**Product**
A bare frame for a 5-inch freestyle FPV quadcopter, with a 220 mm motor diagonal. We sell it from our catalogue to model shops, flying clubs and pilots, who fit their own electronics. They crash often and repair at the field.

**Volume and supply**
- 3,000 frames a year.
- Our shop turns, mills, routes, laser-cuts, bends and prints. Regular suppliers cover mouldings, castings, rubber goods, sheet stock and fasteners.

**Must accept**
- Four motors up to 30 mm across and 40 g, on four M3 screws, on circles of 16 to 19 mm.
- Propellers up to 5.1 inches (129.5 mm).
- Flight boards: 30.5 x 30.5 mm, M3. Video transmitter: 20 x 20 mm, M2.
- Flight camera up to 20 g, 19 mm high and 19 to 20 mm wide. Its body reaches 8 mm behind and ahead of its M2 side pivot; a second M2 screw sits 6 mm above that.
- Battery up to 250 g, on a 20 mm strap, and an action camera up to 160 g.

**Targets**
- Mass of the bare frame: 135 g at most.
- Height without the owner's parts: 42 mm at most.
- Clear height over the board mount: 15 mm at least.
- In flight, propellers clear the frame by 2 mm and each other by 8 mm.
- Camera tilt from level to at least 40 degrees, set by hand.
- After a crash, any one motor's support can be changed with hand tools while the boards stay in place.

**Loads and surroundings**
- 15 N thrust per motor.
- A 50 N upward knock at the outer end of one motor support, which must shield the motor.
- Pull-outs at 100 m/s² with battery and action camera aboard.
- Outdoor use: damp grass, grit, and motor vibration up to 30,000 rpm.

## Design

**What the propellers leave for the body**

I start with the propellers, because they decide how wide the body can be. With 220 mm across the diagonal, a square X puts each motor 77.8 mm from the centre line. A 5.1-inch disc has a radius of 64.8 mm, so its edge comes within 13 mm of that line. Less 2 mm of clearance, that leaves 11 mm at the tail, hardly past the video transmitter's own screws at 10 mm. A wider X is better. With the motors at 50 degrees from the nose they stand at (±70.7, ±84.3) mm, and the disc edge is 19.5 mm from the centre line. Fore and aft the discs are 141.4 - 129.5 = 11.9 mm apart. I can't go much wider: at 52 degrees that gap falls to 5.9 mm, under the 8 mm asked for.

The tail still has to be slim. I set the last pair of posts 13.4 mm off centre and round the top plate's corners closely around them. The discs then pass the plate by 3.0 mm at rest.

**Arms that can be changed under the boards**

A single cross-shaped floor would be stiff and simple, but one broken arm would scrap it and all the electronics would have to come off. I use four separate arms, clamped between a lower and an upper plate by two M3 screws each. The board screws pass through both plates and one arm each, so changing an arm takes out its two clamp screws and one board screw. The boards stay on the other three, and the arm is drawn out sideways.

An arm on two screws can swing. The outer screw has a 3.1 mm hole in the arm and the inner one 3.2 mm, 16 mm away. That allows (0.05 + 0.10)/16, or 0.54 degrees, and about 0.8 mm at the motor. In a crash the screws alone would take the sideways blow. So the arm roots also face each other across both centre lines, and a small H-shaped key in the middle puts a tooth into a notch in each root. All these faces have 0.1 mm of play, which suits outlines routed to ±0.05 mm. Key and neighbours then share a hard blow, and any three arms hold the key in place.

**Arm section and material**

The shank is 9.6 mm wide and 5 mm thick. The weakest section is at the outer screw, 82 mm from the motor, where 8.4 mm of width remains beside the hole. Its section modulus is 8.4 x 5²/6 = 35 mm³.

- Full thrust: 15 x 82/35 = 35 MPa.
- Knock at the tip: 50 x 102/35 = 145 MPa, or about 260 MPa at the hole's edge.

Carbon-epoxy twill at 600 MPa and 50 GPa holds both. With the free length of 77 mm outside the clamp, thrust lifts the motor by 15 x 77³/(3 x 50,000 x 100) = 0.5 mm. Moulded short-fibre nylon, at about 8 GPa, would lift some 3 mm. Aluminium is stiff enough, but four arms of 6.9 cm³ would weigh 78 g against 43 g in carbon, which takes the frame past 135 g. The arm runs 19.8 mm past the motor axis, so in an end-on blow the ground meets it before a motor of 15 mm radius.

One arm shape serves all four corners, turned over for two of them.

**A camera bay one step down**

A 19 mm camera with 8 mm of body each side of its pivot sweeps 12.4 mm below and above the pivot at 45 degrees. It needs nearly 25 mm of height. The boards don't, and raising the whole roof costs height. If the camera stood on the upper plate under a 28 mm roof, the frame would be 45 mm high. So I stand it on the lower plate: the camera bay is 28 mm high, the board and tail bays 20 mm, and one flat top plate covers them all.

Two 2 mm side plates hold the camera, 20 mm apart. Their tabs stand in slots of the floor and the top plate, so they need no screws. The posts carry the roof, since the side plates stop 0.2 mm short of it. The camera tilts on an M2 hole and locks in a curved slot that spans 45 degrees. The hole is 13 mm above the floor: at 12.5 mm the camera would clear the floor by 0.1 mm, which the play in the M2 holes can use up. The front posts stand 0.7 mm inside the width of a 20 mm camera, so I put them 14.9 mm ahead of the pivot. At 13.4 mm they would stop a square-cornered body at about 30 degrees. Nothing in the frame is driven; screw friction holds this one adjustment. A 19 mm camera leaves 0.5 mm free at each side, so spacers must be added to the kit.

**Battery on the roof**

Battery and action camera pull 25 N and 16 N at 100 m/s². Taken together at the middle of the 58 mm between posts, they bend the 2 mm top plate with 41 x 58/4 = 595 N·mm. Between the windows about 17 mm of width is left, so the stress is 595/(17 x 2²/6) = 52 MPa. The plate has a waist for the strap, 27.5 mm long for its 20 mm. The action camera's mount isn't in the model yet; one held by the front posts' top screws must be drawn. A 2.5 mm EPDM pad with an adhesive back keeps the battery 0.85 mm above the screw heads.

**Cutting and buying**

Apart from the posts, the structural pieces are flat, and at 3,000 frames a year routing from carbon sheet needs no moulds. Arms and key are cut from the same 5 mm sheet, so that the key is no thicker than the arms. Lower and upper plates are 3 mm. Inside corners get radii that a small cutter can follow; the square corners of tabs and slots are drilled free. The pad is cut with a steel-rule die, outline and windows in one stroke.

I buy the knurled aluminium posts, four of 28 mm and four of 20 mm, the M3 button-head screws, and eight press nuts. The nuts sit on top of the upper plate, so the screws pull their flanges down onto it. At 0.8 N·m a screw clamps with roughly 0.8/(0.2 x 0.003) = 1,330 N. An M3 x 14 screw passes 11 mm of sheet and fills the whole nut.

The owner's motor leads lie along the arms under tape. There are slots for 2.5 mm cable ties at the clamp and the tail. Carbon conducts, so cut edges are broken and leads need sleeves where they cross them.

**Putting it together**

The long posts go on the lower plate, and that plate goes on a jig with pins in its front board holes. The first arm drops over a pin and the key slides into its notch. The upper plate, already carrying nuts and short posts, comes down on top, and the first arm's screws go in. Off the jig, the other three arms slide in sideways onto their teeth. The screws stay half a turn loose until all eight are in. Side plates, top plate, its eight screws and the pad follow. Every screw gets threadlocker.

**Check against the brief**

- Diagonal 220 mm, and all hole patterns: met, with motor slots for 16 to 19 mm, boards at 30.5 mm and video at 20 mm.
- Mass: I aim for 110 g. My estimate is about 119 g with carbon at 1.55 g/cm³, over my aim but inside the limit of 135 g. To be weighed.
- Height: met, 37.2 of 42 mm from the lower screw heads to the pad.
- Clear height over the board mount: met, 20 mm, or 17 mm over the tips of the arm screws, where 15 mm is asked for.
- Propeller to frame: 3.0 mm at rest. Arm swing takes 0.5 mm, bending about 0.2 mm, and play at the outer screw, the motor screws and both ends of the rear posts 0.05 + 3 x 0.1 = 0.35 mm. That leaves about 2 mm, the bare limit, so it isn't shown. The rear posts and the plate's corners must come in by 0.5 mm, to be tested at full thrust.
- Propeller to propeller: met, over 10 mm against 8, with both arms swung together.
- Camera tilt: met, 45 degrees against 40, for both widths. There the lower front corner is 8 x cos 45° + 9.5 x sin 45° = 12.4 mm ahead of the pivot, and a square-cornered body 20 mm wide passes the front posts by 0.6 mm. It clears the floor by 13 - 12.4 = 0.6 mm. The posts may show at the edges of the picture, to be tested.
- Thrust, knock and pull-outs: the stresses above are well inside the sheet's strength; the knock is to be tested.
- Motor shielded: met for a blow on the arm's end, by 4.8 mm. At the sides a 30 mm motor overhangs the arm and is not shielded. The buyer must be asked whether a wider arm head is wanted.
- Arm change with the boards in place: met, at the price of one board screw.
- Vibration: to be tested. With a 40 g motor an arm rings at about 130 Hz, which the motors cross near 7,800 rpm.
- Damp and grit: to be tested. The blackened screws can rust if put away wet, so stainless ones must replace them.

Two weak spots stay open. The slim tail leaves about 1.5 mm of sheet outside its screw holes; if a crash test tears it, the top plate must be 3 mm thick. The side plates have 0.25 mm of play in their slots, which must be cut closer before release.

design.py (build123d, millimetres) builds the pieces and their assembly, and ends with product, the parts list, where each made piece names the folder of its shop programs. Its other words: bodies: what moves as one, the first standing still; joins: how the copies of a body hold; order: each copy with the way it comes from, and how far; carries: the load of its use; yearly: how many are made in a year; spec: the ratings, loads, sizes and flows of such a product; tools: tool points with their payload.

FILE: design.py
"""Steele5: 5-inch, 220 mm freestyle quadcopter frame, as sold (no motors, boards or camera). X forward, Y left."""
import math

from build123d import *


# ---- Sheets and levels
# Arms, key and plates are ordered in carbon sheet, with the fibres along each shank and along the body. At full thrust an arm bears 35 MPa and
# lifts 0.5 mm; it rings at 130 Hz with its motor; a 50 N knock on its tip gives 145 MPa at the outer screw, 260 at the hole's edge.
SHEET = "3K twill carbon-epoxy 0/90, 50 GPa, 600 MPa"
LAMINATE = "phenolic laminate"
EDGE_BREAK = 0.2  # chamfered on the face that is up on the router, tumbled on the other; drawn sharp
PAD_RUBBER = "rubber EPDM"
ARM_T, LOWER_T, UPPER_T, TOP_T, SIDE_T = 5, 3, 3, 2, 2
PAD_T = 2.5
BAY_H = 20  # clear height of the centre and tail bays
CAMERA_BAY_H = ARM_T + UPPER_T + BAY_H
HEAD_D, HEAD_H = 5.7, 1.65  # ISO 7380 M3; the frame stands on its lower screw heads
Z_LOWER = HEAD_H
Z_ARM = Z_LOWER + LOWER_T
Z_UPPER = Z_ARM + ARM_T
Z_BAY = Z_UPPER + UPPER_T
Z_TOP = Z_BAY + BAY_H
Z_PAD = Z_TOP + TOP_T

# ---- Fasteners
M3, M3_PITCH, M3_CORE, M3_CLOSE, M3_CLEAR, M2_CLEAR = 3, 0.5, 2.5, 3.1, 3.2, 2.2
ARM_SCREW_L = 14
POST_SCREW_L = 8
NUT_D, NUT_H, NUT_CHAMFER = 6.3, 1.5, 0.25  # flange of the M3 press nut for laminate
NUT_KNURL_D, NUT_ROOT_D, NUT_PILOT_D, NUT_TEETH, NUT_SHANK_H = 4.6, 4.2, 4.1, 20, 2  # its straight knurl, with a plain end that leads in
NUT_HOLE_D = 4.5  # finish-milled and chamfered; only the tips of the knurl bite, so the lobes are not wedged open

# ---- Motor pattern: an X that is wider than it is long
DIAGONAL, MOTOR_BEARING = 220, 50  # degrees from the nose
MOTOR = (DIAGONAL / 2 * math.cos(math.radians(MOTOR_BEARING)), DIAGONAL / 2 * math.sin(math.radians(MOTOR_BEARING)))
ARM_ANGLE = 51.2  # of the shank, from the nose
ARM_PLANE = Plane(origin=MOTOR).rotated((0, 0, ARM_ANGLE))  # the front left arm: origin on the motor axis, X outward


def on_frame(x, y):
    """A point of the front left arm, in the frame's plan."""
    return tuple(ARM_PLANE.from_local_coords((x, y)))[:2]


def on_arm(x, y):
    """A point of the frame's plan, on the front left arm."""
    return tuple(ARM_PLANE.to_local_coords(Vector(x, y)))[:2]


def both_sides(*points):
    return [(x, side * y) for x, y in points for side in (1, -1)]


def four_ways(*points):
    return both_sides(*[(end * x, y) for x, y in points for end in (1, -1)])


def flipped(corners):
    return [(x, -y, r) for x, y, r in reversed(corners)]


def whole(half):
    """The left half of an outline, front to rear, closed by its mirror image."""
    return half + flipped([corner for corner in half if corner[1]])


# ---- Hole patterns
CORNERS = [(1, 1), (1, -1), (-1, -1), (-1, 1)]  # front left, front right, rear right, rear left
OUTER_BOLT, INNER_BOLT = (-82, 0), (-97.6, -3.4)  # on the arm; the outer screw is a close fit in it, and the key stops it swinging about that
CLAMP_BOLTS = [(end * x, side * y) for end, side in CORNERS for x, y in (on_frame(*OUTER_BOLT), on_frame(*INNER_BOLT))]
STACK_PITCH = 30.5  # flight controller and speed controller: 30.5 x 30.5, M3
STACK_HOLES = four_ways((STACK_PITCH / 2, STACK_PITCH / 2))
# The owner's M3 x 30 button-head stack screws go up through lower plate, arm and upper plate of the finished frame. To change an arm, its
# two screws and that one stack screw come out and it is drawn out sideways; the boards stay on the other three
ARM_STACK_HOLE = on_arm(*STACK_HOLES[0])
VIDEO_X, VIDEO_PITCH = -50, 20  # video transmitter: 20 x 20, M2
VIDEO_HOLES = both_sides(*[(VIDEO_X + end * VIDEO_PITCH / 2, VIDEO_PITCH / 2) for end in (1, -1)])
LONG_POSTS = both_sides((67.5, 11.8), (32, 11.8))  # the front pair clears a 20 mm wide camera up to 45 degrees
SHORT_POSTS = both_sides((-26, 14), (-73, 13.4))
TIE_SLOT_L, TIE_SLOT_W = 3.4, 1.6  # for 2.5 mm cable ties

# Outlines are lists of corners: x, y, radius.
# ---- Arm and key
SHANK_W = 9.6
MOTOR_CIRCLES = (16, 19)  # 22xx and 23xx motors: four M3 on circles of 16 to 19
MOTOR_SLOT_R, MOTOR_SLOT_RUN, MOTOR_SLOT_ANGLE = sum(MOTOR_CIRCLES) / 4, (MOTOR_CIRCLES[1] - MOTOR_CIRCLES[0]) / 2, 45
MOTOR_BORE = 7.5
GUARD_HOLE_X, GUARD_HOLE_L, GUARD_HOLE_W = 12.7, 6, 4.8
ARM_HEAD = [(20.3, 0, 5), (18.5, 4, 3.5), (12.5, 6.3, 10), (6.8, 10.8, 3.5), (0, 8.3, 7), (-7, 11.4, 4), (-17, SHANK_W / 2, 20)]
# The key is an H with a tooth in the notch of each root. The roots also bear on each other across both centre lines, so key and neighbours
# share a blow with the screws; an arm can swing about half a degree, and any three arms keep the key in place
NOTCH_INNER, NOTCH_OUTER, NOTCH_FLOOR, PRONG_END = 4, 8, 7, 2.5  # the notch's flanks in X; its floor and the inner prong's end in Y
ROOT_PLAY = 0.1  # from root to root, and off every face of the key: room for outlines routed to +-0.05
NOSE_R, NOOK_R = 1.5, 1.2  # the noses of teeth and prongs lead in, and clear the inside corners that the cutter leaves
ROOT_FACE = ROOT_PLAY / 2
ARM_ROOT = [  # in the frame's plan
    (12, 21.3, 2), (10.8, 15.5, 5), (ROOT_FACE, 9.5, 1), (ROOT_FACE, PRONG_END, 1), (NOTCH_INNER, PRONG_END, NOSE_R), (NOTCH_INNER, NOTCH_FLOOR, NOOK_R),
    (NOTCH_OUTER, NOTCH_FLOOR, NOOK_R), (NOTCH_OUTER, ROOT_FACE, NOSE_R), (16, ROOT_FACE, 1), (23.1, 16, 20)]
ROOT_FLARE_X = -71
KEY_TOOTH = [(NOTCH_OUTER - ROOT_PLAY, NOTCH_FLOOR - ROOT_PLAY, NOSE_R), (NOTCH_INNER + ROOT_PLAY, NOTCH_FLOOR - ROOT_PLAY, NOSE_R),
             (NOTCH_INNER + ROOT_PLAY, PRONG_END - ROOT_PLAY, NOOK_R)]
KEY_OUTLINE = whole(KEY_TOOTH + [(-x, y, r) for x, y, r in reversed(KEY_TOOTH)])
ARM_OUTLINE = [*ARM_HEAD, (ROOT_FLARE_X, SHANK_W / 2, 40), *[(*on_arm(x, y), r) for x, y, r in ARM_ROOT],
               (ROOT_FLARE_X, -SHANK_W / 2, 40), *flipped(ARM_HEAD[1:])]

# ---- Camera side plates: X as in the frame, Y up from the floor of the bay
CAMERA_W = 20  # takes 19 and 20 mm micro cameras, with M2 side screws
SIDE_Y = (CAMERA_W + SIDE_T) / 2
SIDE_REAR, SIDE_FRONT = 35, 62.5
SIDE_H = CAMERA_BAY_H - 0.2  # the standoffs, not the side plates, carry the top plate
TOP_TAB = (58, SIDE_FRONT)
FLOOR_TABS = [(38, 44), (52, 58)]
TAB_PLAY = 0.25  # slots are this much over their tabs
RELIEF_D, RELIEF_INSET = 1.2, 0.35  # square corners are drilled free
# so that a 19 mm camera with 8 mm of body behind its pivot clears the floor
# from level to 45 degrees up
PIVOT, TILT_R, TILT_FROM, TILT_RANGE = (52.6, 13), 6, 90, 45
SIDE_FRONT_EDGE = [(SIDE_FRONT, 2, 1), (58.8, 5, 2), (58.8, 23, 2), (SIDE_FRONT, 25.5, 1)]
SIDE_TOP_GAP = [(53, SIDE_H, 1), (51, 25, 1), (44.5, 25, 1), (42.5, SIDE_H, 1)]
SIDE_REAR_NOTCH = [(SIDE_REAR, 22.3, 0.5), (41, 22, 4), (45.3, 19, 1.5), (45.3, 9.5, 1.5), (40.5, 6.6, 4), (SIDE_REAR, 6.2, 0.5)]

# ---- Lower plate
LOWER_OUTLINE = whole([(71.8, 0, 60), (70.5, 14.9, 3), (38, 14.9, 22), (20.5, 27, 4), (0, 13.4, 14), (-21, 26.8, 4), (-25.5, 20.5, 4), (-15.5, 0, 4)])
FLOOR_SIDE_WINDOW = [(26.5, 7, 1), (32, 2.2, 1), (37.5, 7, 1)]
LOWER_WINDOWS = [whole([(59, 7.5, 1.5), (40, 0, 1.5)]), whole([(27, 0, 1.5), (18.5, 7, 1.5)]), FLOOR_SIDE_WINDOW, flipped(FLOOR_SIDE_WINDOW)]

# ---- Upper plate: arm clamp and tail floor
UPPER_OUTLINE = whole([(15.5, 0, 4), (28.4, 29.6, 4.5), (0, 16.5, 33), (-19.5, 26.3, 3), (-34, 14.7, 28), (-63, 14.7, 12), (-70.5, 18, 4), (-76.3, 17.7, 3),
                       (-77, 4.5, 1.5), (-72.8, 0, 2.5)])
TAIL_SIDE_WINDOW = [(-56.5, 8.6, 1), (-48.3, 2.8, 1), (-39.5, 8.6, 1)]
UPPER_WINDOWS = [whole([(-48, 0, 1), (-66, 7.7, 1.5), (-69, 0, 12)]), whole([(-23, 0, 1.5), (-33.7, 9.5, 1.5)]), TAIL_SIDE_WINDOW, flipped(TAIL_SIDE_WINDOW)]
UPPER_TIES = [(-74.5, 6.3, 90), (8.3, 18.3, 20)]  # x, y, angle

# ---- Top plate and battery pad, which share the deck's edge and its five windows
DECK_EDGE = [(14.5, 21.2, 6), (0.5, 16.5, 28), (-13, 21.3, 5)]  # the strap lies in this waist
DECK_SIDE_WINDOW = [(10.5, 14.6, 1), (-1, 12, 28), (-13.7, 15.8, 1.2), (-18.8, 13.3, 1), (-10.3, 3.4, 1.5), (4, 3.4, 1.5)]
DECK_FRONT_WINDOW = [(30.2, 3.2, 1), (22.3, 12.6, 1.5), (8.2, 3.2, 1.2)]
DECK_WINDOWS = [whole([(-14.5, 0, 1), (-21, 8, 1.2), (-40, 0, 1.2)]),
                DECK_SIDE_WINDOW, flipped(DECK_SIDE_WINDOW), DECK_FRONT_WINDOW, flipped(DECK_FRONT_WINDOW)]
TOP_OUTLINE = whole([(53.6, 8.4, 8.3), (70.7, 8.4, 3), (70.7, 15.3, 3), (52, 14, 60), (35, 14, 25), *DECK_EDGE, (-25, 17.4, 20), (-42, 13.8, 60),
                     (-62, 13.8, 25), (-76.2, 17.4, 3), (-75.9, 7.8, 2), (-67.6, 2, 1.5)])
TOP_TAIL_WINDOW = [(-71.3, 10, 1), (-60.5, 3.7, 3), (-50.5, 3.7, 6), (-37, 10, 1)]
TOP_WINDOWS = [*DECK_WINDOWS, TOP_TAIL_WINDOW, flipped(TOP_TAIL_WINDOW), whole([(46.2, 10, 2), (34.2, 0, 2)])]
TOP_TIES = [(-71.5, 7.6, -35)]
PAD_OUTLINE = whole([(34.6, 0, 20), (34, 7.8, 1), (28.2, 8.8, 3), (28.4, 16.3, 1), *DECK_EDGE, (-22.3, 17.2, 1), (-22, 10.5, 3), (-28.5, 10, 3), (-30.7, 15.5, 1),
                     (-41, 15.2, 1.5), (-41.3, 11, 0.6), (-39.3, 9.7, 0.6), (-42, 4, 5)])

# ---- Standoffs: stock knurled aluminium ones
POST_D, POST_CHAMFER = 5, 0.2
KNURL_COUNT, KNURL_STEP, KNURL_DEPTH, KNURL_LAND = 12, 1.2, 0.15, 0.8  # diamonds in a row, from row to row, their depth, the plain ends
POST_THREAD_L, POST_DRILL_L, DRILL_POINT = 8, 10, 118


def profile(corners):
    """A sketch with the given corners, each rounded by its own radius."""
    with BuildSketch() as sketch:
        Polygon(*[(x, y) for x, y, _ in corners], align=None)
        for x, y, radius in corners:
            if radius:
                fillet(sketch.vertices().sort_by_distance((x, y, 0))[0], radius)
    return sketch.sketch


def tie_slots(ties):
    """Tie slots of both sides: centre x, centre y, angle."""
    return [(x, side * y, side * angle) for x, y, angle in ties for side in (1, -1)]


def tie_places(ties):
    return [Location((x, y, 0), angle) for x, y, angle in tie_slots(ties)]


def tab_slots(tabs):
    """Slots for the tabs of both side plates: centre x, centre y, length, width."""
    return [((rear + front) / 2, side * SIDE_Y, front - rear + TAB_PLAY, SIDE_T + TAB_PLAY) for rear, front in tabs for side in (1, -1)]


def slot_reliefs(tabs):
    return [(x + dx, y + dy) for x, y, length, width in tab_slots(tabs) for dx, dy in four_ways((length / 2 - RELIEF_INSET, width / 2 - RELIEF_INSET))]


SIDE_RELIEFS = [(TOP_TAB[0], SIDE_H), *[(x, 0) for tab in FLOOR_TABS for x in tab]]
UP = (0, 0, 1)


def make_arm():
    with BuildPart() as arm:
        extrude(profile(ARM_OUTLINE), ARM_T, dir=UP)
        with BuildSketch():
            Circle(MOTOR_BORE / 2)
            with PolarLocations(MOTOR_SLOT_R, 4, start_angle=MOTOR_SLOT_ANGLE):
                SlotCenterToCenter(MOTOR_SLOT_RUN, M3_CLEAR)
            with Locations((GUARD_HOLE_X, 0)):
                SlotOverall(GUARD_HOLE_L, GUARD_HOLE_W)
        extrude(amount=ARM_T, mode=Mode.SUBTRACT)
        with Locations(OUTER_BOLT):
            Hole(M3_CLOSE / 2)
        with Locations(INNER_BOLT, ARM_STACK_HOLE):
            Hole(M3_CLEAR / 2)
    return arm.part


def make_arm_key():
    with BuildPart() as key:
        extrude(profile(KEY_OUTLINE), ARM_T, dir=UP)
    return key.part


def make_lower_plate():
    with BuildPart() as plate:
        extrude(profile(LOWER_OUTLINE), LOWER_T, dir=UP)
        for window in LOWER_WINDOWS:
            extrude(profile(window), LOWER_T, dir=UP, mode=Mode.SUBTRACT)
        with BuildSketch():
            for x, y, length, width in tab_slots(FLOOR_TABS):
                with Locations((x, y)):
                    Rectangle(length, width)
        extrude(amount=LOWER_T, mode=Mode.SUBTRACT)
        with Locations(*slot_reliefs(FLOOR_TABS)):
            Hole(RELIEF_D / 2)
        with Locations(*CLAMP_BOLTS, *STACK_HOLES, *LONG_POSTS):
            Hole(M3_CLEAR / 2)
    return plate.part


def make_upper_plate():
    with BuildPart() as plate:
        extrude(profile(UPPER_OUTLINE), UPPER_T, dir=UP)
        for window in UPPER_WINDOWS:
            extrude(profile(window), UPPER_T, dir=UP, mode=Mode.SUBTRACT)
        with BuildSketch():
            with Locations(*tie_places(UPPER_TIES)):
                SlotOverall(TIE_SLOT_L, TIE_SLOT_W)
        extrude(amount=UPPER_T, mode=Mode.SUBTRACT)
        with Locations(*CLAMP_BOLTS):
            Hole(NUT_HOLE_D / 2)
        with Locations(*STACK_HOLES, *SHORT_POSTS):
            Hole(M3_CLEAR / 2)
        with Locations(*VIDEO_HOLES):
            Hole(M2_CLEAR / 2)
    return plate.part


def make_top_plate():
    with BuildPart() as plate:
        extrude(profile(TOP_OUTLINE), TOP_T, dir=UP)
        for window in TOP_WINDOWS:
            extrude(profile(window), TOP_T, dir=UP, mode=Mode.SUBTRACT)
        with BuildSketch():
            with Locations(*tie_places(TOP_TIES)):
                SlotOverall(TIE_SLOT_L, TIE_SLOT_W)
            for x, y, length, width in tab_slots([TOP_TAB]):
                with Locations((x, y)):
                    Rectangle(length, width)
        extrude(amount=TOP_T, mode=Mode.SUBTRACT)
        with Locations(*slot_reliefs([TOP_TAB])):
            Hole(RELIEF_D / 2)
        with Locations(*LONG_POSTS, *SHORT_POSTS):
            Hole(M3_CLEAR / 2)
    return plate.part


def side_outline():
    floor_tabs = [corner for rear, front in FLOOR_TABS for corner in ((rear, 0, 0), (rear, -LOWER_T, 0.5), (front, -LOWER_T, 0.5), (front, 0, 0))]
    top_tab = [(TOP_TAB[1], CAMERA_BAY_H + TOP_T, 0.5), (TOP_TAB[0], CAMERA_BAY_H + TOP_T, 0.5), (TOP_TAB[0], SIDE_H, 0)]
    return [(SIDE_REAR, 0, 0.5), *floor_tabs, (SIDE_FRONT, 0, 0.5), *SIDE_FRONT_EDGE, *top_tab, *SIDE_TOP_GAP, (SIDE_REAR, SIDE_H, 0.5), *SIDE_REAR_NOTCH]


def make_side_plate():
    with BuildPart() as plate:
        extrude(profile(side_outline()), SIDE_T, dir=UP)
        with BuildSketch():
            with BuildLine(mode=Mode.PRIVATE):
                tilt = CenterArc(PIVOT, TILT_R, TILT_FROM, TILT_RANGE)
            SlotArc(tilt, M2_CLEAR)
        extrude(amount=SIDE_T, mode=Mode.SUBTRACT)
        with Locations(PIVOT):
            Hole(M2_CLEAR / 2)
        with Locations(*SIDE_RELIEFS):
            Hole(RELIEF_D / 2)
    return plate.part


def make_battery_pad():
    with BuildPart() as pad:
        extrude(profile(PAD_OUTLINE), PAD_T, dir=UP)
        for window in DECK_WINDOWS:
            extrude(profile(window), PAD_T, dir=UP, mode=Mode.SUBTRACT)
    return pad.part


def knurl_diamond():
    """One dent of the standoffs' knurl, on their +X side."""
    half_width = math.pi * POST_D / KNURL_COUNT / 2
    with BuildPart() as diamond:
        for radius, size in ((POST_D / 2 - KNURL_DEPTH, 0.3), (POST_D / 2 + 0.02, 0.9)):
            with BuildSketch(Plane.YZ.offset(radius)):
                Polygon((size * half_width, 0), (0, size * KNURL_STEP), (-size * half_width, 0), (0, -size * KNURL_STEP), align=None)
        loft(ruled=True)
    return diamond.part


def standoff(length):
    """Knurled round standoff, tapped M3 at both ends."""
    point = M3_CORE / 2 / math.tan(math.radians(DRILL_POINT / 2))
    rows, diamond = round((length - 2 * KNURL_LAND) / KNURL_STEP) - 1, knurl_diamond()
    with BuildPart() as post:
        Cylinder(POST_D / 2, length, align=(Align.CENTER, Align.CENTER, Align.MIN))
        chamfer(post.edges().filter_by(GeomType.CIRCLE), POST_CHAMFER)
        for end in (Plane.XZ, Plane((0, 0, length), x_dir=(1, 0, 0), z_dir=(0, 1, 0))):
            with BuildSketch(end):
                Polygon((0, 0), (M3 / 2 + POST_CHAMFER, 0), (M3 / 2, POST_CHAMFER), (M3 / 2, POST_THREAD_L), (M3_CORE / 2, POST_THREAD_L),
                        (M3_CORE / 2, POST_DRILL_L), (0, POST_DRILL_L + point), align=None)
            revolve(axis=Axis.Z, mode=Mode.SUBTRACT)
        with Locations(*[Location((0, 0, length / 2 + (row - (rows - 1) / 2) * KNURL_STEP), row * 180 / KNURL_COUNT) for row in range(rows)]):
            with PolarLocations(0, KNURL_COUNT):
                add(diamond, mode=Mode.SUBTRACT)
    return post.part


def make_long_standoff():
    return standoff(CAMERA_BAY_H)


def make_short_standoff():
    return standoff(BAY_H)


def button_screw(length):
    """ISO 7380 M3, with its 2 mm hexagon socket."""
    rim, dome_r, crown_d, socket, socket_depth, tip = 0.25, 3, 2.6, 2, 1.1, 0.35
    with BuildPart() as screw:
        with BuildSketch(Plane.XZ):
            with BuildLine():
                Polyline((crown_d / 2, HEAD_H), (0, HEAD_H), (0, -length), (M3 / 2 - tip, -length), (M3 / 2, tip - length), (M3 / 2, 0), (HEAD_D / 2, 0), (HEAD_D / 2, rim))
                RadiusArc((HEAD_D / 2, rim), (crown_d / 2, HEAD_H), -dome_r)
            make_face()
        revolve(axis=Axis.Z)
        with BuildSketch(Plane.XY.offset(HEAD_H)):
            RegularPolygon(socket / 2, 6, major_radius=False)
        extrude(amount=-socket_depth, mode=Mode.SUBTRACT)
    return screw.part


def make_arm_screw():
    return button_screw(ARM_SCREW_L)


def make_standoff_screw():
    return button_screw(POST_SCREW_L)


def make_press_nut():
    with BuildPart() as nut:
        Cylinder(NUT_D / 2, NUT_H, align=(Align.CENTER, Align.CENTER, Align.MIN))
        chamfer(nut.edges().sort_by(Axis.Z)[-1], NUT_CHAMFER)
        with BuildSketch():
            Polygon(*[Vector(d / 2, 0).rotate(Axis.Z, k * 180 / NUT_TEETH) for k, d in enumerate([NUT_KNURL_D, NUT_ROOT_D] * NUT_TEETH)], align=None)
        extrude(amount=NUT_CHAMFER - NUT_SHANK_H)
        Cylinder(NUT_PILOT_D / 2, NUT_SHANK_H, align=(Align.CENTER, Align.CENTER, Align.MAX))
        Hole(M3 / 2)
    return nut.part


if __name__ == "__main__":
    arm, side_plate, press_nut = make_arm(), make_side_plate(), make_press_nut()
    long_standoff, short_standoff = make_long_standoff(), make_short_standoff()
    arm_screw, standoff_screw = make_arm_screw(), make_standoff_screw()
    from_below = Rot(180, 0, 0)
    # One arm serves all four corners: front left, front right (turned over), rear right, rear left (turned over).
    arm_turns = [Rot(0, 0, 0), Rot(180, 0, 0), Rot(0, 0, 180), Rot(0, 180, 0)]
    arm_places = [Pos(0, 0, Z_ARM + ARM_T / 2) * turn * Pos(*MOTOR, -ARM_T / 2) * Rot(0, 0, ARM_ANGLE) for turn in arm_turns]
    screw_places = ([Pos(x, y, Z_LOWER) * from_below for x, y in LONG_POSTS] + [Pos(x, y, Z_UPPER) * from_below for x, y in SHORT_POSTS]
                    + [Pos(x, y, Z_PAD) for x, y in LONG_POSTS + SHORT_POSTS])
    assembly = Compound(children=[
        Pos(0, 0, Z_LOWER) * make_lower_plate(),  # Lower plate-1
        Pos(0, 0, Z_ARM) * make_arm_key(),  # Arm key-1
        *[place * arm for place in arm_places],  # Arm
        Pos(0, 0, Z_UPPER) * make_upper_plate(),  # Upper plate-1
        *[Pos(x, y, Z_BAY) * press_nut for x, y in CLAMP_BOLTS],  # Press nut
        *[Pos(x, y, Z_LOWER) * from_below * arm_screw for x, y in CLAMP_BOLTS],  # Arm screw
        *[Pos(x, y, Z_ARM) * long_standoff for x, y in LONG_POSTS],  # Long standoff
        *[Pos(x, y, Z_BAY) * short_standoff for x, y in SHORT_POSTS],  # Short standoff
        *[Pos(0, side * SIDE_Y + SIDE_T / 2, Z_ARM) * Rot(90, 0, 0) * side_plate for side in (1, -1)],  # Side plate
        Pos(0, 0, Z_TOP) * make_top_plate(),  # Top plate-1
        *[place * standoff_screw for place in screw_places],  # Standoff screw
        Pos(0, 0, Z_PAD) * make_battery_pad(),  # Battery pad-1
    ])


def copies(name, first, last):
    return [f"{name}-{n}" for n in range(first, last + 1)]


def routed(folder):
    return {"folder": folder, "material": LAMINATE, "stock": SHEET, "finish": CARBON}


def stock_standoff(length, grams):
    ends = ((0, POST_THREAD_L), (length, length - POST_THREAD_L))
    return {"bought": f"knurled round standoff M3 x {length}, female-female, outside {POST_D}, black anodised", "material": "aluminium", "finish": BLACK,
            "grams": grams, "threads": [{"male": False, "d": M3, "pitch": M3_PITCH, "from": [0, 0, z0], "to": [0, 0, z1]} for z0, z1 in ends]}


def arm_screws(number):
    return {"put": copies("Arm screw", 2 * number - 1, 2 * number), "from": BELOW, "travel": 20}


CARBON, BLACK = "#55566a plastic", "#3c3d4c anodised"
ABOVE, BELOW = [0, 0, 1], [0, 0, -1]
THRUST_N, KNOCK_N = 15, 50  # one motor at full throttle; a hard landing on one guard
BATTERY_KG, ACTION_CAMERA_KG, PULL_OUT = 0.25, 0.16, 100

product = {
    "name": "Steele5 5-inch 220 mm FPV quadcopter frame",
    "yearly": 3000,
    "pieces": {
        "Arm": routed("arm"),
        "Arm key": routed("arm_key"),
        "Lower plate": routed("lower_plate"),
        "Upper plate": routed("upper_plate"),
        "Top plate": routed("top_plate"),
        "Side plate": routed("side_plate"),
        "Long standoff": stock_standoff(CAMERA_BAY_H, 1.1),
        "Short standoff": stock_standoff(BAY_H, 0.7),
        "Battery pad": {"folder": "battery_pad", "material": PAD_RUBBER, "finish": "#41424f rubber"},
        "Press nut": {"bought": f"knurled press nut M3 for laminate, flange {NUT_D} x {NUT_H}, knurl {NUT_KNURL_D} x {NUT_SHANK_H}", "material": "steel",
                      "finish": "zinc steel", "grams": 0.4,
                      "threads": [{"male": False, "d": M3, "pitch": M3_PITCH, "from": [0, 0, NUT_H], "to": [0, 0, -NUT_SHANK_H]}]},
        # Every screw goes in with medium threadlocker, the arm screws at 0.8 N m and the others at 0.4; they are listed as plain threads
        "Arm screw": {"bought": f"ISO7380 M3x{ARM_SCREW_L}", "finish": "blackened steel"},
        "Standoff screw": {"bought": f"ISO7380 M3x{POST_SCREW_L}", "finish": "blackened steel"},
    },
    "bodies": {"frame": ["Lower plate-1"]},
    # The pad's glue is its self-adhesive back. Side plates and key are shut in, and need no join.
    "joins": [*[[nut, "Upper plate-1", "press"] for nut in copies("Press nut", 1, 8)], ["Battery pad-1", "Top plate-1", "glue"]],
    "order": [
        {"put": ["Lower plate-1"]},
        {"put": copies("Long standoff", 1, 4), "from": ABOVE, "travel": 10},
        {"put": copies("Standoff screw", 1, 4), "from": BELOW, "travel": 15},
        # Two jig pins in the front stack holes line up both plates. The first arm drops over one of them, and onto a peg in its motor bore.
        {"put": ["Arm-1"], "from": ABOVE, "travel": 35},
        {"put": ["Arm key-1"], "from": [0, -1, 0], "travel": 35},
        {"group": "tail", "steps": [
            {"put": ["Upper plate-1"]},
            {"put": copies("Press nut", 1, 8), "from": ABOVE, "travel": 10},
            {"put": copies("Short standoff", 1, 4), "from": ABOVE, "travel": 10},
            {"put": copies("Standoff screw", 5, 8), "from": BELOW, "travel": 15}]},
        {"put": ["@tail"], "from": ABOVE, "travel": 35},
        arm_screws(1),
        # Off the jig, each further arm slides in between the plates and onto its tooth. The screws stay half a turn loose until all eight are in.
        *[step for number, (_, side) in enumerate(CORNERS[1:], 2)
          for step in ({"put": [f"Arm-{number}"], "from": [0, side, 0], "travel": 35}, arm_screws(number))],
        {"put": copies("Side plate", 1, 2), "from": ABOVE, "travel": 35},
        {"put": ["Top plate-1"], "from": ABOVE, "travel": 10},
        {"put": copies("Standoff screw", 9, 16), "from": ABOVE, "travel": 15},
        {"put": ["Battery pad-1"], "from": ABOVE, "travel": 10},
    ],
    # The owner fits motors, boards, camera and battery: the frame has no joints, drives or cables of its own.
    "tools": [{"on": "Battery pad-1", "at": [0, 0, Z_PAD + PAD_T], "payload_kg": BATTERY_KG + ACTION_CAMERA_KG}],
    "carries": [{"on": ["Battery pad-1"], "newtons": BATTERY_KG * PULL_OUT}, {"on": ["Top plate-1"], "newtons": ACTION_CAMERA_KG * PULL_OUT}],
    "spec": {
        "grams": 110,
        "mates": [["Upper plate-1", f"holes {STACK_PITCH}"], ["Upper plate-1", f"holes {VIDEO_PITCH}"]],
        "loads": [*[{"on": name, "newtons": THRUST_N, "way": ABOVE, "at": [end * MOTOR[0], side * MOTOR[1], Z_UPPER]}
                    for name, (end, side) in zip(copies("Arm", 1, 4), CORNERS)],
                  {"on": "Arm-1", "newtons": KNOCK_N, "way": ABOVE, "at": [*on_frame(*ARM_HEAD[0][:2]), Z_ARM]}],
    },
}
